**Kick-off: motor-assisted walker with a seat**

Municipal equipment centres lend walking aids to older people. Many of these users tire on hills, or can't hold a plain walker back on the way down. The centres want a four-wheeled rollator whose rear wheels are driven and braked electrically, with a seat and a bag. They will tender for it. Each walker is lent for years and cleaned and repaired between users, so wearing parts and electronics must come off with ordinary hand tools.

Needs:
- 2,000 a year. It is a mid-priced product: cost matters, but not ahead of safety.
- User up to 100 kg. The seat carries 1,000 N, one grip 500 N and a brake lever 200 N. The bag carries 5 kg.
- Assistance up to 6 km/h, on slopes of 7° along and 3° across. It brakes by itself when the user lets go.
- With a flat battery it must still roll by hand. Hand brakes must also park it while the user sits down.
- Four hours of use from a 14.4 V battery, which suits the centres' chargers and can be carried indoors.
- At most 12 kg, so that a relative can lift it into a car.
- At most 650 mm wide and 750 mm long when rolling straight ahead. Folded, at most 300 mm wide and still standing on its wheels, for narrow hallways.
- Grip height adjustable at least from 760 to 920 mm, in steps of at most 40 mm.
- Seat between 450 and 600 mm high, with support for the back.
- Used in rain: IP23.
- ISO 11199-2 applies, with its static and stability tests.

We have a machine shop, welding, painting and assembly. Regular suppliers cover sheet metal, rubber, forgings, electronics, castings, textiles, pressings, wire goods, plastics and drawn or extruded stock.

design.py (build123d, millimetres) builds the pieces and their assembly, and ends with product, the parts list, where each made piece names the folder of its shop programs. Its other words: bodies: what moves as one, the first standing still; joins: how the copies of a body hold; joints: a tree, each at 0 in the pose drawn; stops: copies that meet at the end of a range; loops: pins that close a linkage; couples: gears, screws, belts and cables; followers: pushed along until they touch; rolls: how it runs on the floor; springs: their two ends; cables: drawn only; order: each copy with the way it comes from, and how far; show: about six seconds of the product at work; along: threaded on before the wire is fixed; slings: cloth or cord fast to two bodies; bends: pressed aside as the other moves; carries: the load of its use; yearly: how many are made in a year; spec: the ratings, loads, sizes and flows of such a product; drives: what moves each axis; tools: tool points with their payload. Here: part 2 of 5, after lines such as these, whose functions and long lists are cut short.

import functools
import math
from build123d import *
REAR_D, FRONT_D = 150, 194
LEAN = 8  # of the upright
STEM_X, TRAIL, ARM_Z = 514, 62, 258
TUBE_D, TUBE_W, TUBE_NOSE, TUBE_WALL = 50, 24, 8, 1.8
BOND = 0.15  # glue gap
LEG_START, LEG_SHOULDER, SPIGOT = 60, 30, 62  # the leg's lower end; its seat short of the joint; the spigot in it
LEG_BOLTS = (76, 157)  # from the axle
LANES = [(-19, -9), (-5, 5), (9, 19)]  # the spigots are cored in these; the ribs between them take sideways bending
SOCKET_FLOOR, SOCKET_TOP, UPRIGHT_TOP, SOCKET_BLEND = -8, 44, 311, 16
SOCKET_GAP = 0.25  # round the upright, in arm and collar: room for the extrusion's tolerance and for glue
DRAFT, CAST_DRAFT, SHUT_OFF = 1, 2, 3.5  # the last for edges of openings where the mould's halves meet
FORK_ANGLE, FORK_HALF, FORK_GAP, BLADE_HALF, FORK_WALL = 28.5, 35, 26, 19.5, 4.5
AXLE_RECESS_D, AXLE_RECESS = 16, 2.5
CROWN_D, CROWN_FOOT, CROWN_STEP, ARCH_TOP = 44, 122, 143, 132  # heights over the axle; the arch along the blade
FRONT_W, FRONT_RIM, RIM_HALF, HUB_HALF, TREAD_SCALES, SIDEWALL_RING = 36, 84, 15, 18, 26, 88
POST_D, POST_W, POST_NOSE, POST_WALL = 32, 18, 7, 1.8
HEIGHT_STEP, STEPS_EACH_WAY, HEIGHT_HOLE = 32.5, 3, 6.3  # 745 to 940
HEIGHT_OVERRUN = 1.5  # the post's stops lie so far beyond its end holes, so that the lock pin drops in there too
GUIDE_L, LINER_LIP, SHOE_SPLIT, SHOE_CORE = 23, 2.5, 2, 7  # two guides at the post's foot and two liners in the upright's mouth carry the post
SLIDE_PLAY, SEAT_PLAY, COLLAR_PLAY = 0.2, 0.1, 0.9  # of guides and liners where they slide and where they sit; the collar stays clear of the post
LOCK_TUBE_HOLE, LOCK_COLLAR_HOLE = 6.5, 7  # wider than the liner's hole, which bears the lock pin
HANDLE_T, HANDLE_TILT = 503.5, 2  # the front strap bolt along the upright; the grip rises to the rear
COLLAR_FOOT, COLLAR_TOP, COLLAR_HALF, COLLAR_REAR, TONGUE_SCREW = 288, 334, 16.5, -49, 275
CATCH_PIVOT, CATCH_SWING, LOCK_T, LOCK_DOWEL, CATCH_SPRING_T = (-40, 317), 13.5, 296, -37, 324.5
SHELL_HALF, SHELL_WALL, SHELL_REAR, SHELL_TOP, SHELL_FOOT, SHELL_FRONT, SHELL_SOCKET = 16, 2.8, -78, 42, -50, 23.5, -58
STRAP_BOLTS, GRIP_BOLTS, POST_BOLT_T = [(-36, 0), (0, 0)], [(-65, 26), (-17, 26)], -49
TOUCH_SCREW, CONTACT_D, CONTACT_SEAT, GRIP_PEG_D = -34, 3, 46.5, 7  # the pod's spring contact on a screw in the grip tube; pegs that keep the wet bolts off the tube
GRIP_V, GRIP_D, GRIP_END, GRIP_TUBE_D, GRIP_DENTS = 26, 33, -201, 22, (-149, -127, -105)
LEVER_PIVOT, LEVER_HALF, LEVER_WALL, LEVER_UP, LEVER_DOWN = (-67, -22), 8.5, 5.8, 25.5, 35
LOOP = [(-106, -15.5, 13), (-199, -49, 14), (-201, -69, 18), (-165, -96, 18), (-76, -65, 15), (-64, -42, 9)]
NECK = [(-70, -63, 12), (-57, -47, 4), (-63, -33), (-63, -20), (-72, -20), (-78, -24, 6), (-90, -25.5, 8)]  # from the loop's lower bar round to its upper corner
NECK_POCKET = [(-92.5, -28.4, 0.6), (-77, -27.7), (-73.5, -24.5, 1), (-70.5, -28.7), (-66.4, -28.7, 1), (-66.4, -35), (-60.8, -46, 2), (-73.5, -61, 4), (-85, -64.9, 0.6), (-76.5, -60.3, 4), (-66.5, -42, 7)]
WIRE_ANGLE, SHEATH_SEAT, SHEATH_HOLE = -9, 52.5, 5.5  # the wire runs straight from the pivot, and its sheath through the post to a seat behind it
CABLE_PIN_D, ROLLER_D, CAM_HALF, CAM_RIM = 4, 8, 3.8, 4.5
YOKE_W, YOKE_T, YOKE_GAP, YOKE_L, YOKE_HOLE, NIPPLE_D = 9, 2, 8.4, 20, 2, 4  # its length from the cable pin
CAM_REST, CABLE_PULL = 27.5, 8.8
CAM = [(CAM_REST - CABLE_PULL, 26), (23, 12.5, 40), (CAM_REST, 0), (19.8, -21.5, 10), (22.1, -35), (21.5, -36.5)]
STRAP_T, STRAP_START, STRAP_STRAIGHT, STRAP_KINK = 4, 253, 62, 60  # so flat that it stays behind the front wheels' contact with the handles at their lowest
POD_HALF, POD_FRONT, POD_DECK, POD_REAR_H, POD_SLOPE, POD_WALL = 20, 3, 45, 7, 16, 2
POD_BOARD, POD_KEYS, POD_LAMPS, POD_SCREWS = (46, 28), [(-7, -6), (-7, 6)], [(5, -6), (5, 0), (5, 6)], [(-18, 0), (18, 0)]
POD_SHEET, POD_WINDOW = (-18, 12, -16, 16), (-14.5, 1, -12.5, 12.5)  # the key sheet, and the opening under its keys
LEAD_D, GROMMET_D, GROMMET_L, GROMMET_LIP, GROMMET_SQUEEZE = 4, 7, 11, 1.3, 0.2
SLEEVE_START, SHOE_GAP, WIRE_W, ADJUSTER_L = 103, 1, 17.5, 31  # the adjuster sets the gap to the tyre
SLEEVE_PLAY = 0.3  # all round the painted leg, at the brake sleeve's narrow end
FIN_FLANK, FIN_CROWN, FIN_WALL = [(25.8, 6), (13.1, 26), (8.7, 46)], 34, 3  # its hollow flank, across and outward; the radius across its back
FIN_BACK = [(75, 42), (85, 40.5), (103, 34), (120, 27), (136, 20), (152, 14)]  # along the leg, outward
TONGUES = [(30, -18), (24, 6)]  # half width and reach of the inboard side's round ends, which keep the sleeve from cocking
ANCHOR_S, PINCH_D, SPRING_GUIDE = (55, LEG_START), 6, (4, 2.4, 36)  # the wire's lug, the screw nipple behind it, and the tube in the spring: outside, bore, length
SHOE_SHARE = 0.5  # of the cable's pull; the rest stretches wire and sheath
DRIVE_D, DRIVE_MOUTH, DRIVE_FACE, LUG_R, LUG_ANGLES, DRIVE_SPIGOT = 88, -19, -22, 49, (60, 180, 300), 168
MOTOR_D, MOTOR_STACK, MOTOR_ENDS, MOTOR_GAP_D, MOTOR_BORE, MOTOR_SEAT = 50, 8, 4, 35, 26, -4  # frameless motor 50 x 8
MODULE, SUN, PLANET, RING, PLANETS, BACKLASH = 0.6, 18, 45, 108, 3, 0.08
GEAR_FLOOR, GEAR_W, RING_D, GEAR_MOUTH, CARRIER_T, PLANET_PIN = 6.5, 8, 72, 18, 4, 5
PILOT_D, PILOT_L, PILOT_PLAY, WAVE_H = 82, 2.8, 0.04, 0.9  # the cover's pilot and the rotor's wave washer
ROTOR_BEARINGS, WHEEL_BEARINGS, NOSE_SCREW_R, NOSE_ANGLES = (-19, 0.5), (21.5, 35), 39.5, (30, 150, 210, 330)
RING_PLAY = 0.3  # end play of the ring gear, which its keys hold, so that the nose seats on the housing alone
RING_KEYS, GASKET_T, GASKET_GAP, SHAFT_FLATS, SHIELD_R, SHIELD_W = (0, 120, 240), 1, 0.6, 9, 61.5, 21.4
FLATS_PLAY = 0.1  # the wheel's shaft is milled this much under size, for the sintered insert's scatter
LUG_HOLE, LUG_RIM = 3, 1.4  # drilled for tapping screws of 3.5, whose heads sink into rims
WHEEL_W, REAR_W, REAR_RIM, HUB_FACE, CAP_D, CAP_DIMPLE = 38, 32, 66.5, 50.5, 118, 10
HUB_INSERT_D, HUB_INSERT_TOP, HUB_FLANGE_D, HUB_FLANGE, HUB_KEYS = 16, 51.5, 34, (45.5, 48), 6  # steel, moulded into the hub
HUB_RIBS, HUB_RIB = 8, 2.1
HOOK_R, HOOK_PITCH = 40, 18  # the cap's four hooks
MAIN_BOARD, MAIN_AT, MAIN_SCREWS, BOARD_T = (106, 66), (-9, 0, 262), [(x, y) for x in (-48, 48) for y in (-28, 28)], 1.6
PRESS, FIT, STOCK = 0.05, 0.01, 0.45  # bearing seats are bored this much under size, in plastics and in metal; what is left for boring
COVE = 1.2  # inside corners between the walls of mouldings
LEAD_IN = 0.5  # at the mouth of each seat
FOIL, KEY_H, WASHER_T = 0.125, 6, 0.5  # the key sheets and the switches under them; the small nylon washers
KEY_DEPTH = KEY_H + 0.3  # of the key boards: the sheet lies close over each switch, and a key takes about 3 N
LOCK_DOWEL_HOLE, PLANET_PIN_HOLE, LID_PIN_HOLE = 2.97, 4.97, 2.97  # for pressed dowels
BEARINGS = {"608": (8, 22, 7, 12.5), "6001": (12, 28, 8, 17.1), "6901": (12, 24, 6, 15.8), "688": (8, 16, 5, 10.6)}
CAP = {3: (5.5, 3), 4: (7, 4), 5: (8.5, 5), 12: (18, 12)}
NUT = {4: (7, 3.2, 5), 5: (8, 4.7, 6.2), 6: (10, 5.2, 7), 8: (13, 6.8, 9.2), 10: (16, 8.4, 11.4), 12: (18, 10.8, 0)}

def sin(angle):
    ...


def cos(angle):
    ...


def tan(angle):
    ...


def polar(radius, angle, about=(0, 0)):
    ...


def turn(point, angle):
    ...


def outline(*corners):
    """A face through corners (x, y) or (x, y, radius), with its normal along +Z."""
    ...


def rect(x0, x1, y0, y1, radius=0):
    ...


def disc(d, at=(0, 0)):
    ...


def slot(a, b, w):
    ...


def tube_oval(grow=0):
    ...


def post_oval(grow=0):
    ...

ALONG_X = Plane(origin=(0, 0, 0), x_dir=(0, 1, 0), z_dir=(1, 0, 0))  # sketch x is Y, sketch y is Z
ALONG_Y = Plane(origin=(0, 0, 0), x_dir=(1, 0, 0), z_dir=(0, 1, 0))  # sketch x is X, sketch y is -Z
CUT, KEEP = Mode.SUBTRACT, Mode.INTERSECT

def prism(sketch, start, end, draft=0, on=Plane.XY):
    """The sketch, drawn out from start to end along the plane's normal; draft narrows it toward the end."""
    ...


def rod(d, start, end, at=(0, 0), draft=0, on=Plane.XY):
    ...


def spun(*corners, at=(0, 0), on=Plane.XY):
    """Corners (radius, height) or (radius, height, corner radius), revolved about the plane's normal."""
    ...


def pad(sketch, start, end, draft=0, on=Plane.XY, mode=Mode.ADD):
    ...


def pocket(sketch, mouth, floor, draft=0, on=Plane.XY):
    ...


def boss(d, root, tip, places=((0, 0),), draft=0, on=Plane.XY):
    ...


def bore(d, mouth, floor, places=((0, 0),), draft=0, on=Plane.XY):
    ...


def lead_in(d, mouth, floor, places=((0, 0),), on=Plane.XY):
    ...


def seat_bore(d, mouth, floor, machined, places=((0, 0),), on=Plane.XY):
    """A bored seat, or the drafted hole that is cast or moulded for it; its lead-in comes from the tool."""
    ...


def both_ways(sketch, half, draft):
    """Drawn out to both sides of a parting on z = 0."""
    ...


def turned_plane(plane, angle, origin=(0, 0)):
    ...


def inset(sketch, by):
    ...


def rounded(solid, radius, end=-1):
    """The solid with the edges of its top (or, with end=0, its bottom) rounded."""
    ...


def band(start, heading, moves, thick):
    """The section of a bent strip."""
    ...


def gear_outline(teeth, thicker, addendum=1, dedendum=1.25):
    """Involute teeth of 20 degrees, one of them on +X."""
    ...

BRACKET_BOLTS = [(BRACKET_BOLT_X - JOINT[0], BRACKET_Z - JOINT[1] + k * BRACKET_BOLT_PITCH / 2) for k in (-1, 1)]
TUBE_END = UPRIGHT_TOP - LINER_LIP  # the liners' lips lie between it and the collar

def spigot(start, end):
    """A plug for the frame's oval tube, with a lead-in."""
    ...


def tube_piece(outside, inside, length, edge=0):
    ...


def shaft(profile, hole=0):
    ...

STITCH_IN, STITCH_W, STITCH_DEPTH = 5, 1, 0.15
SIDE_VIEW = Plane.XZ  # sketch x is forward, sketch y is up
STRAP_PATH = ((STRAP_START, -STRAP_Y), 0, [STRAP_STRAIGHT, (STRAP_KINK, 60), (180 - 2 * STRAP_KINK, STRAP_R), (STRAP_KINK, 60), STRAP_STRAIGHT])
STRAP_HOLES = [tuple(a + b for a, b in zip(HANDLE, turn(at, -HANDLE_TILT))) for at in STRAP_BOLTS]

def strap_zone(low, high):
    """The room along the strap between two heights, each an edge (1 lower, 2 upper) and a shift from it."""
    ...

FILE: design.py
def make_back_strap():
    with BuildPart() as strap:
        pad(band(*STRAP_PATH, STRAP_T), 760, 860)
        add(strap_zone((1, 0), (2, 0)), mode=KEEP)
        pad(outline((STRAP_START + 0.2, 782.5, 6), (300, 755), (600, 755), (600, 900), (300, 835), (STRAP_START + 0.2, 808.5, 6)), -260, 260, on=SIDE_VIEW, mode=KEEP)
        core = prism(band(*STRAP_PATH, STRAP_T - 2 * STITCH_DEPTH), 750, 870)
        for edge, shift in ((1, STITCH_IN), (2, -STITCH_IN - STITCH_W)):
            add(strap_zone((edge, shift), (edge, shift + STITCH_W)) - core, mode=CUT)
        bore(5.5, -260, 260, STRAP_HOLES, on=SIDE_VIEW)
    return strap.part


# ================================================================ casters
STEM_TOP = ARM_Z - FRONT_D / 2 - NUT[12][1]  # top of the upper swivel bearing, over the axle
SLEEVE_TOP = 33  # the cap is glued on it
# The fork's outside: height over the axle, middle and half length fore and aft, half width, fullness
BLADE_RUN = BLADE_HALF / cos(FORK_ANGLE)
FORK_ROWS = [*[(h, h * tan(FORK_ANGLE), BLADE_RUN + h / 80, FORK_HALF, 8) for h in range(-26, 79, 13)],
             (90, 49, 23.5, 35, 7), (100, 54.3, 24, 34, 5), (108, 58.3, 24.2, 31.5, 3.4), (115, 60.8, 24, 27.5, 2.5), (120, 61.8, 23.1, 24, 2.1), (CROWN_FOOT + 1, TRAIL, 22.5, 22.5, 2)]


def fork_section(height, middle, run, half, fullness, open_behind=False):
    """A level section, with draft to both sides of the parting; the room inside runs out to the rear."""
    def spot(angle, side):
        rise, along = round(sin(angle), 9) ** (2 / fullness), math.copysign(abs(round(cos(angle), 9)) ** (2 / fullness), cos(angle))
        return Vector(middle + (run - tan(1.5) * half * rise * min(1, fullness - 2)) * along, height, side * half * rise)

    quarter = [0, *[math.degrees(math.atan(tan(a) ** (fullness / 2))) for a in (15, 30, 40, 46, 52, 60, 72)], 90]
    if open_behind:
        points = [*[spot(a, -1) for a in quarter[::-1]], *[spot(a, 1) for a in quarter[1:]]]
        rear = [Vector(middle - 60, height, side * (half + 0.6)) for side in (1, -1)]
        front = Edge.make_spline(points, [Vector(6, 0, 0.06), Vector(-6, 0, 0.06)], parameters=list(range(len(points))), scale=False)
        return Wire([front, Edge.make_line(points[-1], rear[0]), Edge.make_line(*rear), Edge.make_line(rear[1], points[0])])
    angles, step = [*quarter, *[180 - a for a in quarter[-2::-1]]], (spot(quarter[1], 1) - spot(0, 1)).length
    return Wire([Edge.make_spline([spot(a, side) for a in angles[::side]], [Vector(-0.03 * side, 0, way * side) * step for way in (1, -1)], parameters=list(range(len(angles))), scale=False) for side in (1, -1)])


def fork_room(wall, higher=0):
    rows = [(h, x, run - wall, half - wall - max(0, h - 100) / 10, n) for h, x, run, half, n in FORK_ROWS[:-2]]
    return Solid.make_loft([fork_section(*row, open_behind=True) for row in [*rows, (CROWN_FOOT - 3.5 + higher, TRAIL - 0.7, 22.5 - wall, 22 - wall, 2.2)]])


def fork_arch(grow=0):
    half, top = FORK_GAP + grow, ARCH_TOP + grow
    return prism(outline((-40, -half), (top, -half, half - 1), (top, half, half - 1), (-40, half)), 4, 40, on=turned_plane(ALONG_X, -FORK_ANGLE))


FORK_INSIDE = FORK_HALF - AXLE_RECESS - 3


def make_fork(machined=True):
    stem = [(TRAIL, 0)]
    _, seat, wide, _ = BEARINGS["6001"]
    with BuildPart() as fork:
        add(Solid.make_loft([fork_section(*row) for row in FORK_ROWS]))
        end = rect(-40, 40, -50, 2) - disc(2 * BLADE_HALF + 2, (0, 2))
        pocket(end.moved(Rot(0, 0, -FORK_ANGLE)), 40, -40)
        boss(CROWN_D, CROWN_FOOT, CROWN_STEP, stem, on=ALONG_Y)
        add(fork_room(FORK_WALL), mode=CUT)  # the blades are hollow from behind
        add(fork_arch(), mode=CUT)
        pocket(rect(-40, 2 - BLADE_HALF, -30, 110).moved(Rot(0, 0, -FORK_ANGLE)), 40, -40)  # a land on their rear edges
        # Outside, a recess for the axle's head or nut; inside, three ribs that hold the spacer in line, open to the rear
        guide = prism(rect(-6.25, 6.25, -FORK_INSIDE - 0.12, FORK_INSIDE + 0.12), -7, 26, 0.55, ALONG_X) - prism(rect(-1.3, 1.3, -40, 40), 26, 6.1, 0.6, ALONG_X)
        for side in (1, -1):
            add((prism(rect(-8.8, 8.8, side * (FORK_GAP + 0.4), side * FORK_HALF), 25, -6, 0.6, ALONG_X) & fork_room(FORK_WALL - 1)) - guide)
            bore(AXLE_RECESS_D, side * (FORK_HALF + 1), side * (FORK_HALF - AXLE_RECESS), draft=3)
        # Crown: a sleeve for the bearings, tied to the skin by six ribs
        pocket(disc(CROWN_D - 4.5, stem[0]), CROWN_STEP, CROWN_FOOT + 1.5, DRAFT, ALONG_Y)
        boss(SLEEVE_TOP + 0.8, CROWN_FOOT + 1.5, CROWN_STEP, stem, 0.7, ALONG_Y)
        boss(SLEEVE_TOP, CROWN_STEP, STEM_TOP, stem, on=ALONG_Y)
        for angle in range(30, 390, 60):
            pad(rect(seat / 2, CROWN_D / 2 - 1, -1, 1).moved(Pos(TRAIL, 0) * Rot(0, 0, angle)), CROWN_FOOT + 1.5, CROWN_STEP - 0.5, DRAFT, ALONG_Y)
        seat_bore(seat - PRESS, STEM_TOP, STEM_TOP - wide, machined, stem, ALONG_Y)
        bore(seat - 3, STEM_TOP, CROWN_FOOT, stem, on=ALONG_Y)
        seat_bore(seat - PRESS, CROWN_FOOT, CROWN_FOOT + wide, machined, stem, ALONG_Y)
        bore(seat + 2 * LEAD_IN, CROWN_FOOT, CROWN_FOOT - 25, stem, -0.6, ALONG_Y)
        if machined:
            bore(8.2, 40, -40)
    return fork.part


def make_swivel_cap():
    top = STEM_TOP + 2.8
    with BuildPart() as cap:
        add(spun((11.5, top), (CROWN_D / 2 - 0.7, top, 2), (CROWN_D / 2 - 0.5, top - 5), (CROWN_D / 2 - 2, top - 5), (CROWN_D / 2 - 2.2, CROWN_STEP),
                 (SLEEVE_TOP / 2 + 0.3, CROWN_STEP), (SLEEVE_TOP / 2 + BOND, CROWN_STEP + 2), (SLEEVE_TOP / 2 + 0.08, STEM_TOP), (SLEEVE_TOP / 2 - 2, STEM_TOP), (SLEEVE_TOP / 2 - 2, STEM_TOP + 0.6), (11.5, STEM_TOP + 0.6)))
    return cap.part


def mirrored(*half):
    return [*half, *[(r, -z, *more) for r, z, *more in half[::-1]]]


def make_front_hub(machined=True):
    _, seat, wide, _ = BEARINGS["608"]
    rim, web = FRONT_RIM, 1.5
    spokes = [Rot(0, 0, a) for a in (0, 120, 240)]
    with BuildPart() as hub:
        add(spun((rim - 12, 0), *mirrored((rim - 10.3, RIM_HALF - 1.5), (rim - 8.8, RIM_HALF), (rim - 0.3, RIM_HALF), (rim, web), (rim + 2, web - 0.2))))
        flank = [(15, 9.6), (rim - 16, 8.2, 7), (rim - 11.5, 13), (rim - 9.5, 13)]  # it blends into the rim
        spoke = both_ways(outline(*mirrored(*flank)), RIM_HALF - 2, 5)
        add([spoke.moved(at) for at in spokes])
        add(both_ways(disc(44.5), RIM_HALF - 1, 2))
        for side in (1, -1):
            add(spun((rim - 7.5, side * web), (rim - 3.6, side * web), (rim - 3, side * RIM_HALF), (rim - 7.8, side * RIM_HALF)), mode=CUT)
            for at in spokes:
                pocket(outline(*mirrored((21.8, 5.8, 1), (rim - 15.5, 4.5, 8), (rim - 11.8, 9, 0.8))).moved(at), side * (RIM_HALF - 1.9), side * web, 0.6)
            bore(39, side * RIM_HALF, side * web, draft=1.5)
            boss(seat + 6, 0, side * HUB_HALF, draft=1)
            seat_bore(seat - PRESS, side * HUB_HALF, side * (HUB_HALF - wide), machined)
            bore(seat - 2.5, side * (HUB_HALF - wide), side * web, draft=1)
            lead_in(12.4, side * web, 0)
        bore(12.4, web, -web)  # it holds the spacer in line for the axle
    return hub.part


def front_tyre_body(under=0):
    outer, half, crown = FRONT_D / 2 - under, FRONT_W / 2 - under, 30
    side = [(FRONT_RIM + 2, 1.3), (FRONT_RIM, 1.5), (FRONT_RIM - 0.3, RIM_HALF), (FRONT_RIM + 1, half, 1.5), (outer - 3.2, half, 8 - under)]
    apex = outer + crown * (1 / cos(12.2) - 1)
    return spun(*side, (apex, 0, crown), *mirrored(*side)[len(side):])


def make_front_tyre():
    outer = FRONT_D / 2
    with BuildPart() as tyre:
        add(front_tyre_body())
        skin = rod(FRONT_D + 10, -30, 30) - front_tyre_body(0.5)
        for side in (1, -1):  # scale pattern on both shoulders
            arc = band(polar(outer - 1.8, 2), 148, [(-102, 11.5)], 1.1)
            groove = prism(arc, side * 3, side * 25) & skin
            add([groove.moved(Rot(0, 0, 360 * (k + (side < 0) / 2) / TREAD_SCALES - 1)) for k in range(TREAD_SCALES)], mode=CUT)
            ring, face = SIDEWALL_RING, side * FRONT_W / 2
            add(spun((ring - 0.9, face + side), (ring + 0.9, face + side), (ring + 0.3, face - side * 0.6), (ring - 0.3, face - side * 0.6)), mode=CUT)
    return tyre.part


def make_hub_spacer():
    return tube_piece(12, 9, 2 * (HUB_HALF - BEARINGS["608"][2]))


def make_fork_spacer():
    return tube_piece(12, 9, FORK_INSIDE - HUB_HALF)


def make_swivel_spacer():
    return tube_piece(16, 13, STEM_TOP - CROWN_FOOT - 2 * BEARINGS["6001"][2])


# ================================================================ handles
POST_STEP = HEIGHT_STEP / cos(LEAN)
HANDLE_TRAVEL = STEPS_EACH_WAY * POST_STEP + HEIGHT_OVERRUN
POST_FOOT = turn(BRACKET_BOLTS[1], -LEAN)[1] + 2.5 + HANDLE_TRAVEL  # it meets the joint's upper bolt at the bottom,
LINER_FOOT = POST_FOOT + GUIDE_L + HANDLE_TRAVEL
POST_TOP, GUIDE_PEG = HANDLE_T + 10, POST_FOOT + GUIDE_L / 2
HEIGHT_HOLES = [LOCK_T + k * POST_STEP for k in range(-STEPS_EACH_WAY, STEPS_EACH_WAY + 1)]
POST_LEAN = LEAN + HANDLE_TILT  # against the handle's own axes
ALONG_THE_POST, ALONG_THE_WIRE = turned_plane(ALONG_Y, POST_LEAN), turned_plane(ALONG_X, WIRE_ANGLE, LEVER_PIVOT)
POST_BOLT = turn((0, POST_BOLT_T), POST_LEAN)
WIRE_IN_POST = Plane(Pos(0, HANDLE_T) * Rot(0, 0, -POST_LEAN) * ALONG_THE_WIRE.location)


def make_post():
    with BuildPart() as post:
        pad(post_oval(), POST_FOOT, POST_TOP, on=ALONG_Y)
        pocket(post_oval(-POST_WALL), POST_FOOT, POST_TOP, on=ALONG_Y)
        bore(HEIGHT_HOLE, -20, 0, [(t, 0) for t in HEIGHT_HOLES], on=ALONG_X)
        bore(SHEATH_HOLE, SHEATH_SEAT, 2 * SHEATH_SEAT, on=WIRE_IN_POST)
        bore(HEIGHT_HOLE, -20, 20, [(GUIDE_PEG, 0)], on=ALONG_X)
        for d, t in ((5.2, HANDLE_T), (4, HANDLE_T + POST_BOLT_T)):  # the second is tapped, and its bolt earths the post
            bore(d, 10, -10, [(0, t)])
    return post.part


def post_shoe(foot, top, inside, outside, cores):
    """Fills the rear half of the room between post and upright. It is cored from outside, and its ribs bear on the upright's wall."""
    with BuildPart() as shoe:
        pad(tube_oval(-TUBE_WALL - outside) - post_oval(inside), foot, top, on=ALONG_Y)
        pad(rect(foot + 0.5, top, -TUBE_W, TUBE_W), -SHOE_SPLIT, -TUBE_D, 0.55, ALONG_X, KEEP)
        pad(rect(-POST_D / 2 - 2.9, -POST_D / 2 - 0.3, -3, 3), foot + 1, foot, on=ALONG_Y)  # for the gate, clear of the faces that slide
        for start, end in cores:
            pocket(rect(start, end, -SHOE_CORE / 2, SHOE_CORE / 2, 1), -TUBE_D / 2, -POST_D / 2 - 2.2, DRAFT, ALONG_X)
    return shoe.part


def make_post_guide():
    """Pegged to the post's foot, it runs in the upright."""
    with BuildPart() as guide:
        add(post_shoe(POST_FOOT, POST_FOOT + GUIDE_L, 0.02, SLIDE_PLAY, [(POST_FOOT + 3, GUIDE_PEG - 1.2), (GUIDE_PEG + 1.2, POST_FOOT + GUIDE_L - 3)]))
        boss(HEIGHT_HOLE - SEAT_PLAY, -POST_D / 2 - 0.5, POST_WALL - POST_D / 2 + 0.7, [(GUIDE_PEG, 0)], DRAFT, ALONG_X)
    return guide.part


def make_post_liner():
    """Hangs by its lip in the upright's mouth. The post runs in it, and it bears the lock pin close to the post; the collar's screw ends in its middle pocket."""
    cores = [(LINER_FOOT + 3, TONGUE_SCREW - 14), (TONGUE_SCREW - 12, TONGUE_SCREW - 5.5), (TONGUE_SCREW - 3.5, TONGUE_SCREW + 3.5), (TONGUE_SCREW + 5.5, LOCK_T - 6), (LOCK_T + 5.5, TUBE_END - 3)]
    with BuildPart() as liner:
        add(post_shoe(LINER_FOOT, UPRIGHT_TOP, SLIDE_PLAY, SEAT_PLAY, cores))
        add(prism(rect(TUBE_END - 0.04, UPRIGHT_TOP - 0.2, -6, 6), -POST_D / 2 - 1.6, -TUBE_D, 0.55, ALONG_X) & prism(tube_oval(-SEAT_PLAY), LOCK_T, COLLAR_TOP, on=ALONG_Y))
        bore(HEIGHT_HOLE, -TUBE_D, 0, [(LOCK_T, 0)], on=ALONG_X)
    return liner.part


COLLAR_RIB, PEG_END, CATCH_BACK = -29, -42.8, (-48, -44)


def collar_pocket(grow=0):
    """The room for the catch, open to the rear."""
    room = prism(rect(-13.5 - grow, 13.5 + grow, LOCK_T - 1.3 - grow, COLLAR_TOP - 2.7 + grow), COLLAR_REAR - 1, grow - 1, 0.6, ALONG_X)
    return room - prism(outline((grow - 10, LOCK_T - 9), (5, LOCK_T - 9), (5, UPRIGHT_TOP - 0.3 - grow), (grow - 10, UPRIGHT_TOP - 0.6 - grow)), -20, 20, on=SIDE_VIEW)


def collar_socket(grow=0):
    """Its rear lies on the upright, under the screw; the play is before it and beside it."""
    return tube_oval(SOCKET_GAP + grow).moved(Pos(SOCKET_GAP - 0.05, 0))


def make_collar(drilled=True):
    """X forward, Z up the upright."""
    block = lambda *front: outline(*mirrored((COLLAR_REAR, COLLAR_HALF, 3), *front))
    roof = COLLAR_TOP - 3
    with BuildPart() as collar:
        pad(collar_socket(3.35), UPRIGHT_TOP, COLLAR_FOOT, 0.7)
        pad(tube_oval(1.2), UPRIGHT_TOP, COLLAR_TOP - 0.3, 0.7)
        pad(block((2, COLLAR_HALF, 2)), UPRIGHT_TOP, COLLAR_TOP, 0.7)
        pad(block((6, COLLAR_HALF, 30), (20, COLLAR_HALF - 5.5)), UPRIGHT_TOP, COLLAR_FOOT + 3, 0.7)  # it blends into the band
        add(collar_pocket(), mode=CUT)
        pocket(rect(-60, -18, -13.2, 13.2) - tube_oval(3), COLLAR_FOOT - 1, LOCK_T, 0.7)
        pad(rect(-5.5, 5.5, TONGUE_SCREW - 7, roof + 1), -22, COLLAR_RIB, 2, ALONG_X)
        pocket(tube_oval(0.05) & rect(-30, -12, -7, 7), UPRIGHT_TOP, roof + 0.3, 0.6)
        boss(5.2, COLLAR_RIB, PEG_END, [(0, CATCH_SPRING_T)], 1, ALONG_X)
        pocket(collar_socket(), UPRIGHT_TOP, TONGUE_SCREW - 8, -0.6)
        pocket((tube_oval(-1.3) & rect(10, 30, -7, 7)) - post_oval(COLLAR_PLAY + 2.3), UPRIGHT_TOP, roof, 0.6)  # cored before the post
        pocket(post_oval(COLLAR_PLAY), COLLAR_TOP, UPRIGHT_TOP, -0.55)
        bore(LOCK_COLLAR_HOLE, COLLAR_RIB, -20, [(0, LOCK_T)], on=ALONG_X)
        bore(3.8, COLLAR_RIB, -20, [(0, TONGUE_SCREW)], on=ALONG_X)
        if drilled:
            bore(4.2, -20, 20, [CATCH_PIVOT], on=SIDE_VIEW)
    return collar.part


def catch_slot():
    return slot((LOCK_DOWEL, LOCK_T - 1.5), (LOCK_DOWEL, LOCK_T + 2.5), 3.2)


def make_catch():
    """X forward, Y up the upright; pulling its tail back draws the lock pin."""
    back, front = CATCH_BACK
    plate = outline((256, -7, 3), (279, -7), (281, -12.6, 2), (329.5, -12.6, 2), (329.5, 12.6, 2), (281, 12.6, 2), (279, 7), (256, 7, 3))
    with BuildPart() as catch:
        pad(plate, front, back, 2, ALONG_X)
        for side in (1, -1):
            cheek = prism(rect(283, 326, side * 9.2, side * 12.5), front, -31, 0.7, ALONG_X)
            add(cheek & prism(outline((-50, 281), (-38, 281), (-31.5, 290, 3), (-31.5, 304, 3), (-35, 322, 3), (-42, 328), (-50, 328)), -20, 20))
        pocket(slot((CATCH_SPRING_T, 0), (COLLAR_TOP, 0), 9), front, front - 1, on=ALONG_X)
        bore(4.3, 20, -20, [CATCH_PIVOT])
        pocket(catch_slot(), 20, -20)
    return catch.part


LOCK_PIN = [(-41, 9), (-40.5, 10), (COLLAR_RIB, 10), (COLLAR_RIB, 6.1), (-13.3, 6.1), (-12.5, 4.5)]


def make_lock_pin():
    with BuildPart() as pin:
        add(shaft(LOCK_PIN))
        bore(LOCK_DOWEL_HOLE, -6, 6, [(0, LOCK_DOWEL)], on=ALONG_X)
    return pin.part


SHELL_INSIDE, HUB_ROOM, PIN_ROOM = SHELL_HALF - SHELL_WALL, LEVER_HALF + 0.3, YOKE_GAP / 2 + YOKE_T + 0.3
ON_WIRE = Pos(*LEVER_PIVOT) * Rot(0, 0, WIRE_ANGLE)
CAM_R, GUIDE_ROLLER_L = CAM_REST + ROLLER_D / 2 + CAM_RIM, 6


def parked(point):
    """Where a point of the lever stands when it is pushed down."""
    x, y = turn((point[0] - LEVER_PIVOT[0], point[1] - LEVER_PIVOT[1]), LEVER_DOWN)
    return LEVER_PIVOT[0] + x, LEVER_PIVOT[1] + y


def shell_side(less):
    """Its rear, its foot and the post's socket, less a wall."""
    socket, foot = lambda a, t=SHELL_SOCKET + less: turn((a, t), POST_LEAN), SHELL_FOOT + less
    return outline((SHELL_REAR + less, 60), (SHELL_REAR + less, foot, 34 - less), (socket(less - 22, -46)[0], foot), socket(less - 22), socket(45), (45, 60))


def shell_body(less, edge=0):
    """The handle's half, less a wall; its top and front are round."""
    front, top = lambda t: turn((SHELL_FRONT - less, t), POST_LEAN), SHELL_TOP - less
    corner = front((top - (SHELL_FRONT - less) * sin(POST_LEAN)) / cos(POST_LEAN))
    crown = prism(outline((-130, top), (*corner, 42 - less), front(-110), (-130, -110)), 0, SHELL_HALF - less, DRAFT)
    plate = prism(shell_side(less), 0, SHELL_HALF - less, DRAFT)
    return rounded(crown, 11 - less) & (rounded(plate, edge) if edge else plate)


def shell_openings():
    """The lever's window, whose front edge is its lower stop; the seats of post and grip tube; the ways for sheath, wire and spring contact."""
    top = LEVER_PIVOT[1] + 7
    window = outline((-90, top), (-60, top), parked(NECK[1]), parked(NECK[0]), (-90, -60))
    return [prism(inset(window, -0.3), 0, SHELL_INSIDE - 2.5, SHUT_OFF),
            prism(post_oval(), SHELL_SOCKET - 1, 11, on=ALONG_THE_POST), rod(GRIP_TUBE_D, SHELL_REAR - 1, -8, (GRIP_V, 0), on=ALONG_X),
            rod(SHEATH_HOLE, SHEATH_SEAT, 2 * SHEATH_SEAT, on=ALONG_THE_WIRE), rod(2.4, CAM_R, SHEATH_SEAT, on=ALONG_THE_WIRE), rod(3.2, GRIP_V, 50, (TOUCH_SCREW, 0), on=ALONG_Y)]

def make_right_shell():
    with BuildPart() as shell:
        add(shell_body(0, 2.2))
        add(shell_body(-1) & prism(rect(12, 30, SHELL_SOCKET, SHELL_SOCKET + 3).moved(Rot(0, 0, POST_LEAN)), 0, SHELL_HALF - 0.1, DRAFT))  # a lip at the socket's mouth
        add(shell_body(SHELL_WALL, COVE), mode=CUT)
        window, *seats = shell_openings()
        add(window, mode=CUT)
        root, within = SHELL_INSIDE + 0.2, shell_body(SHELL_WALL / 2)
        # Ribs that seat the post and the grip tube, bosses for bolts and lever, the cable pin's track and the sheath's seat
        ribs = [*[rect(-20, 26, t - 1.1, t + 1.1).moved(Rot(0, 0, POST_LEAN)) for t in (-19, -9)], *[rect(u - 1.1, u + 1.1, GRIP_V - 14, 45) for u in (-53, -28)]]
        add([prism(rib, root, 0, 0.7) & within for rib in ribs])
        add(rod(10.4, root, 0, STRAP_BOLTS[0], 0.7) - rod(2 * CAM_R + 2, 0, CAM_HALF + 0.7, LEVER_PIVOT, DRAFT))
        boss(9.6, root, 6, [STRAP_BOLTS[1], POST_BOLT], 0.7)
        boss(8.6, root, 8, GRIP_BOLTS, 0.7)
        boss(11, root, HUB_ROOM, [LEVER_PIVOT], 1)
        track = (CAM_REST - CABLE_PULL + 0.1, 0), (CAM_REST - 0.1, 0)
        pad(slot(*track, ROLLER_D + 5.8).moved(ON_WIRE), root, PIN_ROOM, 1)
        floor = shell.faces().filter_by(Plane.XY).filter_by_position(Axis.Z, SHELL_INSIDE - 0.1, SHELL_INSIDE + 0.1).sort_by(SortBy.AREA)[-1]
        fillet(floor.inner_wires().sort_by(SortBy.LENGTH)[-1].edges(), COVE)  # round the track's foot
        pocket(slot(*track, ROLLER_D + 0.25).moved(ON_WIRE), PIN_ROOM, PIN_ROOM + GUIDE_ROLLER_L + 0.1, 0.55)
        pad((rect(SHEATH_SEAT - 3.2, SHEATH_SEAT + 9, -5.4, 5.4) - rect(SHEATH_SEAT + 0.1, 70, -2.8, 2.8)).moved(ON_WIRE), root, 0, 0.55)
        bore(5, HUB_ROOM, SHELL_INSIDE - 1, [LEVER_PIVOT])
        pocket(rect(TOUCH_SCREW - 3.4, TOUCH_SCREW + 3.4, GRIP_V, SHELL_TOP - 1.9), 0, 3, DRAFT)
        add(seats, mode=CUT)
        boss(GRIP_PEG_D - 0.2, root, GRIP_TUBE_D / 2 - 3.2, GRIP_BOLTS, 0.7)
        bore(5.5, 0, SHELL_HALF + 1, STRAP_BOLTS, 0.6)
        bore(4.3, 30, 0, [*GRIP_BOLTS, POST_BOLT])
    return shell.part


def make_left_shell():
    return mirror(make_right_shell(), Plane.XY)


def cam_room(path, reach):
    """What lies within reach of a path of radii and angles about the lever's pivot."""
    return Face(outline(*[(*polar(r, WIRE_ANGLE + a, LEVER_PIVOT), *more) for r, a, *more in path]).outer_wire().offset_2d(reach))


def make_brake_lever():
    """Pulled up it stops on the grip; pushed down it parks against the shells."""
    body, inner = outline(*LOOP[:4], *NECK), CAM[0][0] - 0.6
    plate, window = cam_room([(2.5, 0), *CAM, (17, -80)], ROLLER_D / 2 + CAM_RIM), cam_room([(inner, CAM[0][1]), *CAM, (inner, CAM[-1][1])], ROLLER_D / 2)
    web = inset(plate, CAM_RIM + 0.1)  # the rim follows the track, so the roller has the plate's full width all along it
    with BuildPart() as lever:
        for side in (1, -1):
            add(rounded(prism(body, 0, side * LEVER_HALF, DRAFT), 2, -1 if side > 0 else 0))
            add(prism(plate, 0, side * CAM_HALF, DRAFT) - prism(web, side * CAM_HALF, side * 2, DRAFT))
            boss(13, 0, side * LEVER_HALF, [LEVER_PIVOT], 1)
        for side in (1, -1):
            pocket(inset(outline(*LOOP), LEVER_WALL - 0.15), side * LEVER_HALF, 0, DRAFT)
            pocket(outline(*NECK_POCKET), side * LEVER_HALF, side * 2, DRAFT)
        pocket(window, -LEVER_HALF, LEVER_HALF)
        bore(5.2, 10, -10, [LEVER_PIVOT])
    return lever.part


YOKE_BEND = 1.5 * YOKE_T
YOKE_LEG = YOKE_W / 2 + YOKE_L - 2 * YOKE_T
YOKE_PATH = ((-YOKE_W / 2, -(YOKE_GAP + YOKE_T) / 2), 0, [YOKE_LEG, (90, YOKE_BEND), YOKE_GAP - 2 * YOKE_T, (90, YOKE_BEND), YOKE_LEG])


def make_wire_yoke():
    """Straddles the cam, hangs on the cable pin and holds the wire's nipple; the wire leaves along +X."""
    with BuildPart() as yoke:
        pad(band(*YOKE_PATH, YOKE_T), -YOKE_W / 2, YOKE_W / 2, on=SIDE_VIEW)
        pad(slot((0, 0), (2 * YOKE_L, 0), YOKE_W + 0.02), -10, 10, mode=KEEP)
        bore(CABLE_PIN_D + 0.1, -10, 10)
        bore(YOKE_HOLE, YOKE_L - 2 * YOKE_T, YOKE_L, on=ALONG_X)
    return yoke.part


GRIP_TUBE = (GRIP_END + 4, -9)


def make_grip_tube():
    with BuildPart() as tube:
        boss(GRIP_TUBE_D, *GRIP_TUBE, on=ALONG_X)
        bore(GRIP_TUBE_D - 4, *GRIP_TUBE, on=ALONG_X)
        bore(GRIP_PEG_D, 15, -15, [(u, 0) for u, _ in GRIP_BOLTS])
        bore(2.3, 15, 0, [(TOUCH_SCREW, 0)], on=ALONG_Y)
    return tube.part


def make_grip():
    mouth = SHELL_REAR - 0.3
    with BuildPart() as grip:
        add(spun((0, GRIP_END), (GRIP_D / 2, GRIP_END, 4), (GRIP_D / 2 - 1.3, mouth, 1), (0, mouth), on=ALONG_X))
        for u in GRIP_DENTS:
            bore(28, -20, 20, [(u, side * (GRIP_D / 2 + 11.2)) for side in (1, -1)], on=ALONG_Y)
        bore(GRIP_TUBE_D - 0.5, mouth, GRIP_TUBE[0], on=ALONG_X)
    return grip.part


# ================================================================ control pod
def pod_plan(less=0, front=POD_FRONT, rear=SHELL_REAR):
    half = POD_HALF - less
    return outline((rear + less, -half, 4 - less / 2), (front - 16, -half, 8), (front - less, 10 - half, 8 - less / 2), (front - less, half - 10, 8 - less / 2), (front - 16, half, 8), (rear + less, half, 4 - less / 2))


def make_pod_base(drilled=True):
    """A saddle on the right handle; Z is up."""
    with BuildPart() as base:
        pad(pod_plan(), POD_DECK, GRIP_V - 8, 0.6)
        pad(outline((-90, 50), (-90, 28), (-76, 18, 4), (-14, 18, 6), (POD_FRONT - 1, 40), (20, 40), (20, 50)), -30, 30, on=SIDE_VIEW, mode=KEEP)
        flank, crown = [(SHELL_HALF + 0.2, 14), (SHELL_HALF, 34)], SHELL_TOP + 0.2
        for corner, start in (((13, crown, 4), -90), ((SHELL_HALF - 0.1, crown, 1), SHELL_REAR + 2.5)):
            pocket(outline(*flank, corner, *[(-y, *rest) for y, *rest in (corner, *flank[::-1])]), start, 20, on=ALONG_X)
        pad(pod_plan(POD_WALL + 0.3), POD_DECK, POD_DECK + 1.5, 14)
        pocket(pod_plan(POD_WALL + 2), POD_DECK + 1.5, POD_DECK)
        pocket(rect(POD_FRONT - 8, POD_FRONT, -GROMMET_D / 2 - GROMMET_LIP - 0.8, GROMMET_D / 2 + GROMMET_LIP + 0.8), POD_DECK + 1.5, POD_DECK)
        boss(CONTACT_D + 3.6, POD_DECK, CONTACT_SEAT, [(TOUCH_SCREW, 0)], DRAFT)
        bore(CONTACT_D + 0.1, CONTACT_SEAT, SHELL_TOP, [(TOUCH_SCREW, 0)])  # the spring contact is potted in it
        if drilled:
            bore(4.3, -30, 30, GRIP_BOLTS, on=SIDE_VIEW)
    return base.part


POD_FACE = Pos(-42, 0, POD_DECK + POD_REAR_H + 35 * tan(POD_SLOPE)) * Rot(0, -POD_SLOPE, 0)  # the middle of its sloping top
POD_LEAD = POD_DECK + 4.2


def pod_body(less):
    rim = pod_plan(less).moved(POD_FACE.inverse() * Pos(0, 0, POD_DECK))
    face = pod_plan(less + 1.2, 39.5, -37.3).moved(Pos(0, 0, -less))
    return Solid.make_loft([rim.outer_wire(), face.outer_wire()])


def lead_arch(grow, floor):
    """The section of the grommet's neck."""
    half, top = GROMMET_D / 2 + grow, POD_LEAD + GROMMET_D / 2 + grow
    foot = half + (top - floor) * tan(SHUT_OFF)
    return outline((-foot, floor), (foot, floor), (half, top, half - 0.2), (-half, top, half - 0.2))


def pod_notch():
    return prism(lead_arch(0, POD_DECK - 1), -6, 10, on=ALONG_X).moved(POD_FACE.inverse())


def make_pod_grommet():
    """Moulded on the pod's lead. Its neck is squeezed in the notch as the pod is welded, and its flanges take a tug on both sides of the wall."""
    floor, tall = POD_DECK - GROMMET_SQUEEZE, 2 * GROMMET_D
    leaning = lambda back, front: prism(outline(*[(x - (z - POD_DECK) * tan(POD_SLOPE + 0.6), z) for x, z in ((back, floor), (front, floor), (front, floor + tall), (back, floor + tall))]), -tall, tall, on=SIDE_VIEW)
    inside = POD_FRONT - POD_WALL
    with BuildPart() as grommet:
        for grow, back, front in ((GROMMET_LIP, inside - 2.5, inside), (GROMMET_SQUEEZE, inside, POD_FRONT), (GROMMET_LIP, POD_FRONT, POD_FRONT + 1.5)):
            add(prism(lead_arch(grow, floor), -tall, tall, on=ALONG_X) & leaning(back, front))
        boss(GROMMET_D, POD_FRONT - 1, POD_FRONT + GROMMET_L, [(0, POD_LEAD)], 2, ALONG_X)
        bore(LEAD_D, -tall, 2 * tall, [(0, POD_LEAD)], on=ALONG_X)
    return grommet.part


def make_pod_top():
    """Z is square to the key face. It is welded shut ultrasonically, and the pod is changed whole, with its lead."""
    with BuildPart() as top:
        add(rounded(pod_body(0), 2))
        add(rounded(pod_body(POD_WALL), POD_WALL / 2), mode=CUT)
        pocket(sheet_recess(POD_SHEET), 0, -FOIL)
        boss(5, 0.1 - POD_WALL, -KEY_DEPTH, POD_SCREWS, draft=DRAFT)
        bore(1.8, -KEY_DEPTH, -0.7, POD_SCREWS)
        pocket(rect(*POD_WINDOW, 2), 0, -POD_WALL - 0.1)
        bore(3, 0, -POD_WALL - 0.1, POD_LAMPS)
        add(pod_notch(), mode=CUT)
    return top.part


def sheet_piece(length, width, thick, holes=(), d=0, corner=2):
    with BuildPart() as piece:
        pad(rect(-length / 2, length / 2, -width / 2, width / 2, corner), 0, thick)
        if holes:
            bore(d, 0, thick, holes)
    return piece.part


def make_pod_board():
    return sheet_piece(*POD_BOARD, BOARD_T, POD_SCREWS, 2.4)


def sheet_recess(sheet):
    return inset(rect(*sheet, 3), -0.2)


def key_sheet(sheet):
    with BuildPart() as foil:
        pad(rect(*sheet, 3), 0, FOIL)
    return foil.part


def make_pod_key_sheet():
    return key_sheet(POD_SHEET)


# ================================================================ brakes and drives; X runs up the leg from the axle
SHOE_S = REAR_D / 2 + SHOE_GAP
BRAKE_TRAVEL = SHOE_SHARE * CABLE_PULL
SLEEVE_S = (SLEEVE_START, LEG_BOLTS[1] - CAP[5][0] / 2)  # it comes back against the head of the upper bolt


def bulge(start, middle, end, *corners):
    """A face with one arc, closed through the corners."""
    ring = [end, *corners, start]
    return Face(Wire([Edge.make_three_point_arc(start, middle, end), *[Edge.make_line(a, b) for a, b in zip(ring, ring[1:])]]))


def fin(less=0):
    """A section with hollow flanks, drawn along the leg and cut off by its crowned back."""
    flanks = [[(side * (x - less * lean), y) for (x, y), lean in zip(FIN_FLANK, (1.4, 1.1, 1))] for side in (1, -1)]
    section = Face(Wire([*[Edge.make_three_point_arc(*flank) for flank in flanks], *[Edge.make_line(flanks[0][k], flanks[1][k]) for k in (0, 2)]]))
    crown = lambda high: bulge(*[polar(FIN_CROWN, a, (0, high - FIN_CROWN)) for a in (30, 90, 150)], (-30, -30), (30, -30))
    back = Solid.make_loft([crown(high - 1.1 * less).moved(Pos(0, 0, s)).outer_wire() for s, high in FIN_BACK])
    body = (prism(section, SHOE_S - 0.1 * less, FIN_BACK[-1][0] - 1, 1) & back).solid()
    ridges = [edge for edge in body.edges() if edge.length > 50 and edge.center().Y > 10]
    return body.fillet(1.5, ridges)


def tongue(k):
    """The round lower (0) or upper (1) end of the inboard side."""
    s, (half, reach) = SLEEVE_S[k], TONGUES[k]
    run_out = prism(outline((3, s), (3 - abs(reach) * 0.6, s + reach * 1.1), (-60, s + reach * 1.1), (-60, s)), -40, 40, on=ALONG_X)
    return prism(bulge((-half, s), (0, s + reach), (half, s)), -4, 61, on=SIDE_VIEW) & run_out


SHOE_UNDER = [(11, SLEEVE_S[0]), (31, SHOE_S + 5), (32, SHOE_S - 1)]  # outward, along the leg
SLEEVE_WAIST = 137  # the narrowest place of its wire hole


def under_sleeve():
    return prism(outline((-60, SHOE_S - 1), (-60, SLEEVE_S[0]), *SHOE_UNDER), -70, 70, on=ALONG_X) - tongue(0)


def make_brake_sleeve(tapped=True):
    """Slides down the leg until its fin presses on the tyre; Y is outward, Z up the leg."""
    start, end = SLEEVE_S
    wire, (_, down), (_, up) = [(0, WIRE_W)], *TONGUES
    with BuildPart() as sleeve:
        pad(tube_oval(3.9), start + down - 1, end + up + 1, 0.6)
        add(prism(rect(-40, 40, -40, 40), end, end + 10) - tongue(1), mode=CUT)
        add(fin())
        add(fin(FIN_WALL), mode=CUT)
        add(under_sleeve(), mode=CUT)
        for stop in (start, end):
            pad(slot((0, 13), (0, WIRE_W + 0.4), 9.2), SLEEVE_WAIST, stop, 0.6)
        pocket(tube_oval(SLEEVE_PLAY), end + up + 1, SHOE_S, -0.6)
        bore(7.6, start, SHOE_S, wire, -1)  # room for the spring
        bore(4.5, start, SLEEVE_WAIST, wire, 0.55)
        if tapped:
            bore(4.2, end, SLEEVE_WAIST - 1, wire)
            bore(5, end, end - 14, wire)
        else:
            bore(4.1, end, SLEEVE_WAIST, wire, 0.55)
    return sleeve.part


def make_spring_guide():
    """A plain tube, glued into the drive's lug; the spring slides on it and the wire runs in it."""
    return tube_piece(*SPRING_GUIDE)


PLANET_R, RATIO = MODULE * (SUN + PLANET) / 2, 1 + RING / SUN
PLANET_W = GEAR_FLOOR + 0.35
CARRIER_W = PLANET_W + GEAR_W + 0.35
RING_TOP, NOSE_TOP, NOSE_FACE = GEAR_FLOOR + GEAR_W + 0.5, WHEEL_BEARINGS[1] + BEARINGS["6901"][2], GEAR_MOUTH + 3
LUGS, NOSE_SCREWS = [polar(LUG_R, a) for a in LUG_ANGLES], [polar(NOSE_SCREW_R, a) for a in NOSE_ANGLES]
NOSE_INNER, NOSE_SHOULDER = CARRIER_W + CARRIER_T + 1.3, (WHEEL_BEARINGS[0] + BEARINGS["6901"][2], WHEEL_BEARINGS[1])
LEAD_W, MOTOR_FLOOR, NOSE_FOOT = DRIVE_MOUTH + 3.4, GEAR_FLOOR - 3, RING_TOP + RING_PLAY


def drive_plan(d=DRIVE_D, lug=10.4):
    return disc(d) + [slot(polar(d / 2 - 4, a), polar(LUG_R, a), lug) for a in LUG_ANGLES]


def make_drive_housing(machined=True):
    seat, wall = BEARINGS["688"][1], 3.4
    with BuildPart() as housing:
        boss(DRIVE_D + 0.6, 0, DRIVE_MOUTH, draft=1)
        boss(DRIVE_D + 0.6, 0, GEAR_MOUTH, draft=2)
        for a in LUG_ANGLES:
            pad(slot(polar(40, a), polar(LUG_R, a), 10.6), 0, DRIVE_MOUTH, 1)
        pad(tube_oval(), 30, LEG_START, on=ALONG_X)
        add(spigot(LEG_START, DRIVE_SPIGOT))
        for side in (1, -1):  # the neck and the spigot are cored
            for x0, x1 in ((LEG_START + 0.6, LEG_BOLTS[0] - wall), (LEG_BOLTS[0] + wall, 115), (118, LEG_BOLTS[1] - wall)):
                for lane in LANES:
                    pocket(rect(x0, x1, *lane, 1), side * 11, side * 1.5, 2)
            pocket(rect(LEG_BOLTS[1] + wall, DRIVE_SPIGOT + 5, LANES[0][0], LANES[-1][1], 2), side * 11, side * 1.5, 3)
            for lane, end in zip(LANES, (LEG_START - 3, ANCHOR_S[0] - 0.2, LEG_START - 3)):
                pocket(rect(30, end, *lane, 2) - disc(DRIVE_D + 2), side * 13, side * 1.5, 3)
        add(prism(rect(ANCHOR_S[0] - 0.1, ANCHOR_S[1] + 0.1, -6, 6), 8, WIRE_W + 3.4, 0.6) - prism(rect(ANCHOR_S[1], 70, -9, 9), 0, 30))
        # Motor side; the cover's pilot sits in a bore that is cut in line with the bearing seat
        bore(PILOT_D - STOCK, DRIVE_MOUTH, MOTOR_FLOOR, draft=2)
        if machined:
            bore(PILOT_D, DRIVE_MOUTH, DRIVE_MOUTH + PILOT_L + 0.5)
        lead_in(PILOT_D - 0.4, DRIVE_MOUTH, MOTOR_FLOOR)
        boss(MOTOR_D + 7, MOTOR_FLOOR + 0.1, MOTOR_SEAT - MOTOR_STACK, draft=2)
        bore(MOTOR_D - 1.6, MOTOR_SEAT - MOTOR_STACK, MOTOR_FLOOR, draft=1)
        seat_bore(MOTOR_D + 0.05, MOTOR_SEAT - MOTOR_STACK, MOTOR_SEAT, machined)
        boss(seat + 7, MOTOR_FLOOR + 0.1, ROTOR_BEARINGS[1], draft=3)
        seat_bore(seat + FIT, ROTOR_BEARINGS[1], ROTOR_BEARINGS[1] + BEARINGS["688"][2], machined)
        bore(seat - 3, ROTOR_BEARINGS[1], GEAR_FLOOR)
        pocket(outline((-3.6, DRIVE_MOUTH), (3.6, DRIVE_MOUTH), (3.5, LEAD_W + 3.5, 3.3), (-3.5, LEAD_W + 3.5, 3.3)), 36, 48, on=ALONG_X)
        # Gear side
        seat_bore(RING_D, GEAR_MOUTH, GEAR_FLOOR, machined)
        for a in RING_KEYS:
            pocket(rect(34, RING_D / 2 + 3.6, -2.4, 2.4).moved(Rot(0, 0, a)), GEAR_MOUTH, GEAR_FLOOR, 1)
        if machined:
            bore(LUG_HOLE, DRIVE_MOUTH, 0, LUGS)
            for at in NOSE_SCREWS:
                add(spun((0, GEAR_MOUTH), (1.5, GEAR_MOUTH), (1.5, GEAR_MOUTH - 8), (1.25, GEAR_MOUTH - 8), (1.25, GEAR_MOUTH - 10), (0, GEAR_MOUTH - 10.75), at=at), mode=CUT)
            bore(5.5, -30, 30, [(s, 0) for s in LEG_BOLTS], on=ALONG_Y)
            bore(SPRING_GUIDE[0] + 0.1, ANCHOR_S[1], ANCHOR_S[0] - 1, [(0, WIRE_W)], on=ALONG_X)
        else:
            bore(LUG_HOLE - 0.1, DRIVE_MOUTH, 0, LUGS, 0.6)  # cored for the drill
    return housing.part


def make_drive_gasket():
    """Closed-cell foam, squeezed by 40%."""
    return tube_piece(DRIVE_D, PILOT_D + 0.8, GASKET_T)


def make_drive_cover(machined=True):
    _, seat, wide, _ = BEARINGS["688"]
    rim, floor, pilot, tip = DRIVE_MOUTH - GASKET_GAP, ROTOR_BEARINGS[0], PILOT_D / 2 + STOCK / 2, DRIVE_MOUTH + PILOT_L
    with BuildPart() as cover:
        pad(drive_plan(), rim, DRIVE_FACE + 0.4, 3)
        add(rounded(rod(DRIVE_D - 5, rim, DRIVE_FACE - 1, draft=8), 1, 0))
        add(spun((pilot - 2.4, rim), (pilot, rim), (pilot - 0.05, tip - 0.8), (pilot - 0.8, tip), (pilot - 2.2, tip)))
        if machined:  # the pilot is cut in line with the bearing seat
            add(rod(DRIVE_D, DRIVE_MOUTH, tip) - rod(PILOT_D - PILOT_PLAY, DRIVE_MOUTH, tip), mode=CUT)
        pocket(rect(30, 50, -5.6, 5.6), tip + 0.1, rim, 0.6)
        boss(seat + 6, rim, floor + wide, draft=1)
        seat_bore(seat + FIT, floor + wide, floor - WAVE_H, machined)  # the ring slides, and a wave washer takes up the end play
        boss(8.4, rim, DRIVE_MOUTH, LUGS, 3)  # they bear on the housing and set the gasket's squeeze
        boss(10, DRIVE_FACE + 0.4, DRIVE_FACE + 0.4 - LUG_RIM, LUGS, 3)
        bore(7.4, DRIVE_FACE + 0.4 - LUG_RIM, DRIVE_FACE + 0.4, LUGS, 3)
        bore(3.8, DRIVE_MOUTH, DRIVE_FACE, LUGS)
    return cover.part


def nose_profile(stock=0):
    seat = (BEARINGS["6901"][1] - FIT) / 2
    return [(RING_D / 2 - 3.5, NOSE_FOOT), (RING_D / 2 - 0.6, NOSE_FOOT), (RING_D / 2 - 0.02 + stock, NOSE_FOOT + 0.6 + stock), (RING_D / 2 - 0.02 + stock, GEAR_MOUTH), (DRIVE_D / 2, GEAR_MOUTH), (DRIVE_D / 2 + 2.5, SHIELD_W), (SHIELD_R, SHIELD_W),
            (SHIELD_R - 0.1, SHIELD_W + 2.2), (DRIVE_D / 2 - 0.6, SHIELD_W + 2.2), (DRIVE_D / 2 - 1, NOSE_FACE), (RING_D / 2 - 0.5, NOSE_FACE),
            (RING_D / 2 - 3, NOSE_INNER + 3), (seat + 4.2, NOSE_INNER + 3, 2), (seat + 3.5, NOSE_TOP), (seat - 1.6, NOSE_TOP), (seat - 2, NOSE_INNER), (RING_D / 2 - 5, NOSE_INNER)]


def make_drive_nose(machined=True):
    """Shuts the wheel's inner side and keeps the ring gear in. A shoulder between the wheel's bearings takes thrust both ways"""
    with BuildPart() as nose:
        add(spun(*nose_profile(0 if machined else 0.4)))
        for mouth, floor in zip((NOSE_INNER, NOSE_TOP), NOSE_SHOULDER):
            seat_bore(BEARINGS["6901"][1] - FIT, mouth, floor, machined)
        bore(3.4, GEAR_MOUTH, NOSE_FACE, NOSE_SCREWS)
    return nose.part


ROTOR_END, JOURNAL = MOTOR_SEAT + 2, BEARINGS["688"][0] + FIT / 2
ROTOR_SHAFT = [(ROTOR_BEARINGS[0] + 0.2, 7.2), (ROTOR_BEARINGS[0] + 0.6, JOURNAL), (ROTOR_BEARINGS[0] + 5, JOURNAL), (ROTOR_BEARINGS[0] + 5, 10.4), (-12.5, 10.4), (-12.5, MOTOR_BORE - 1), (-12, MOTOR_BORE - 0.04),
               (ROTOR_END, MOTOR_BORE - 0.04), (ROTOR_END, 27.5), (ROTOR_END + 1.3, 27.5), (ROTOR_END + 1.3, 10.4), (ROTOR_BEARINGS[1], 10.4), (ROTOR_BEARINGS[1], JOURNAL), (PLANET_W - 0.5, JOURNAL), (PLANET_W - 0.1, 7.2),
               (PLANET_W - 0.1, 5.03), (PLANET_W + GEAR_W - 0.6, 5.03), (PLANET_W + GEAR_W - 0.2, 4.2)]


def make_rotor_shaft():
    return shaft(ROTOR_SHAFT)


def gear(teeth, width, hole):
    with BuildPart() as wheel:
        pad(gear_outline(teeth, -BACKLASH), 0, width)
        bore(hole, 0, width)
    return wheel.part


def make_sun_gear():
    return gear(SUN, GEAR_W, 5)


def make_planet_gear():
    with BuildPart() as planet:
        add(gear(PLANET, GEAR_W, PLANET_PIN + 0.12))
        for face, floor in ((0, 2.8), (GEAR_W, GEAR_W - 2.8)):
            add(spun((4.8, face), (10.6, face), (10.4, floor), (5, floor)), mode=CUT)
            lead_in(PLANET_PIN + 0.12, face, floor)
    return planet.part


def make_ring_gear():
    with BuildPart() as ring:
        boss(RING_D - 0.4, RING_TOP, GEAR_FLOOR, draft=0.55)
        for a in RING_KEYS:
            pad(rect(RING_D / 2 - 1, RING_D / 2 + 3, -2.2, 2.2).moved(Rot(0, 0, a)), RING_TOP, GEAR_FLOOR, 0.55)
        pocket(gear_outline(RING, BACKLASH, 1.25, 0.85), GEAR_FLOOR, RING_TOP)
        bore(MODULE * (RING + 5), GEAR_FLOOR, RING_TOP - GEAR_W, draft=45)  # the teeth end clear of the housing's floor
    return ring.part


PLANET_PINS = [polar(PLANET_R, 360 * k / PLANETS) for k in range(PLANETS)]
CARRIER_D = 50


def make_carrier():
    with BuildPart() as plate:
        boss(CARRIER_D, 0, CARRIER_T)
        bore(10, 0, CARRIER_T)
        lead_in(10, CARRIER_T, 0)
        bore(PLANET_PIN_HOLE, 0, CARRIER_T, PLANET_PINS)  # the pins are pressed home against a flat anvil, flush with the back
        lead_in(PLANET_PIN_HOLE, 0, CARRIER_T, PLANET_PINS)
    return plate.part


SHAFT_END, FLATS_START = HUB_INSERT_TOP - 0.3, NOSE_TOP - 0.4
WHEEL_SHAFT = [(CARRIER_W, 9.2), (CARRIER_W + 0.4, 10.04), (CARRIER_W + CARRIER_T, 10.04), (CARRIER_W + CARRIER_T, 15.5), (WHEEL_BEARINGS[0], 15.5), (WHEEL_BEARINGS[0], 12), (SHAFT_END - 0.5, 12), (SHAFT_END, 11)]


def make_wheel_shaft():
    with BuildPart() as axle:
        add(shaft(WHEEL_SHAFT))
        for side in (1, -1):
            pocket(rect(-8, 8, side * (SHAFT_FLATS - FLATS_PLAY) / 2, side * 8), SHAFT_END, FLATS_START)
        add(spun((0, SHAFT_END), (3, SHAFT_END), (3, SHAFT_END - 12), (2.5, SHAFT_END - 12), (2.5, SHAFT_END - 16), (0, SHAFT_END - 17.5)), mode=CUT)
    return axle.part


def make_wheel_spacer():
    return tube_piece(16, 13, WHEEL_BEARINGS[1] - WHEEL_BEARINGS[0] - BEARINGS["6901"][2])


TYRE_IN, TYRE_OUT, HUB_WEB = WHEEL_W - REAR_W / 2, WHEEL_W + REAR_W / 2, 3.2
HOOKS = [(side, y) for side in (1, -1) for y in (-HOOK_PITCH, HOOK_PITCH)]
RIM_OUTSIDE = [(REAR_RIM - 2, TYRE_IN + 2.5), (REAR_RIM, TYRE_IN + 2.5), (REAR_RIM - 0.4, HUB_FACE, 1), (CAP_D / 2 + 1.5, HUB_FACE)]


def hub_flange():
    return disc(HUB_FLANGE_D) - [disc(4.5, polar(HUB_FLANGE_D / 2 - 0.5, 360 * k / HUB_KEYS)) for k in range(HUB_KEYS)]


def shaft_hole():
    return disc(12.05) & rect(-8, 8, -SHAFT_FLATS / 2 - 0.025, SHAFT_FLATS / 2 + 0.025)


def make_hub_insert():
    """Takes the shaft's flats and the screw's clamp, steel on steel; its notched flange carries the hub."""
    with BuildPart() as insert:
        boss(HUB_INSERT_D, NOSE_TOP, HUB_INSERT_TOP)
        pad(hub_flange(), *HUB_FLANGE)
        pocket(shaft_hole(), NOSE_TOP, HUB_INSERT_TOP)
    return insert.part


def make_rear_hub():
    web, inner, skirt, rim, deep = HUB_FACE - HUB_WEB, HUB_FLANGE[0] - 2.8, HUB_FLANGE_D / 2 + 0.3, REAR_RIM - 3.4, TYRE_IN + 8
    with BuildPart() as hub:
        add(spun((0, inner), (skirt - 0.2, inner, 1), (skirt, deep), (rim, deep), (rim + 0.2, TYRE_IN + 2.5), *RIM_OUTSIDE, (0, HUB_FACE)))
        between = (disc(2 * rim) & inset(outline((0, 0), (100, 0), polar(100, 360 / HUB_RIBS)), HUB_RIB / 2)) - disc(2 * skirt + 5.2)
        between = between.face().fillet_2d(HUB_WEB / 2 + 0.5, between.vertices())
        room = rounded(prism(between, deep, web, 0.7), HUB_WEB / 2)
        add([room.moved(Rot(0, 0, 360 * k / HUB_RIBS)) for k in range(HUB_RIBS)], mode=CUT)
        bore(HUB_INSERT_D, inner, HUB_FACE)
        pocket(hub_flange(), *HUB_FLANGE)
        for side, y in HOOKS:
            pocket(rect(side * (HOOK_R - 3), side * HOOK_R, y - 4.3, y + 4.3), web - 0.1, HUB_FACE)
    return hub.part


def make_rear_tyre():
    outer = REAR_D / 2
    with BuildPart() as tyre:
        add(spun((REAR_RIM - 2, TYRE_IN), (outer - 1.6, TYRE_IN, 7), (outer + 0.08, WHEEL_W, 14.6), (outer - 1.6, TYRE_OUT, 7), (CAP_D / 2 + 1.8, TYRE_OUT), *RIM_OUTSIDE[::-1]))
    return tyre.part


def dome(d, edge, apex, foot):
    crown = Edge.make_bezier((0, 0, apex), (d / 4, 0, apex), (d / 2, 0, edge))
    lines = [(d / 2, 0, edge), (d / 2 + 0.05, 0, foot), (0, 0, foot), (0, 0, apex)]
    return Solid.revolve(Face(Wire([crown, *[Edge.make_line(a, b) for a, b in zip(lines, lines[1:])]])), 360, Axis.Z)
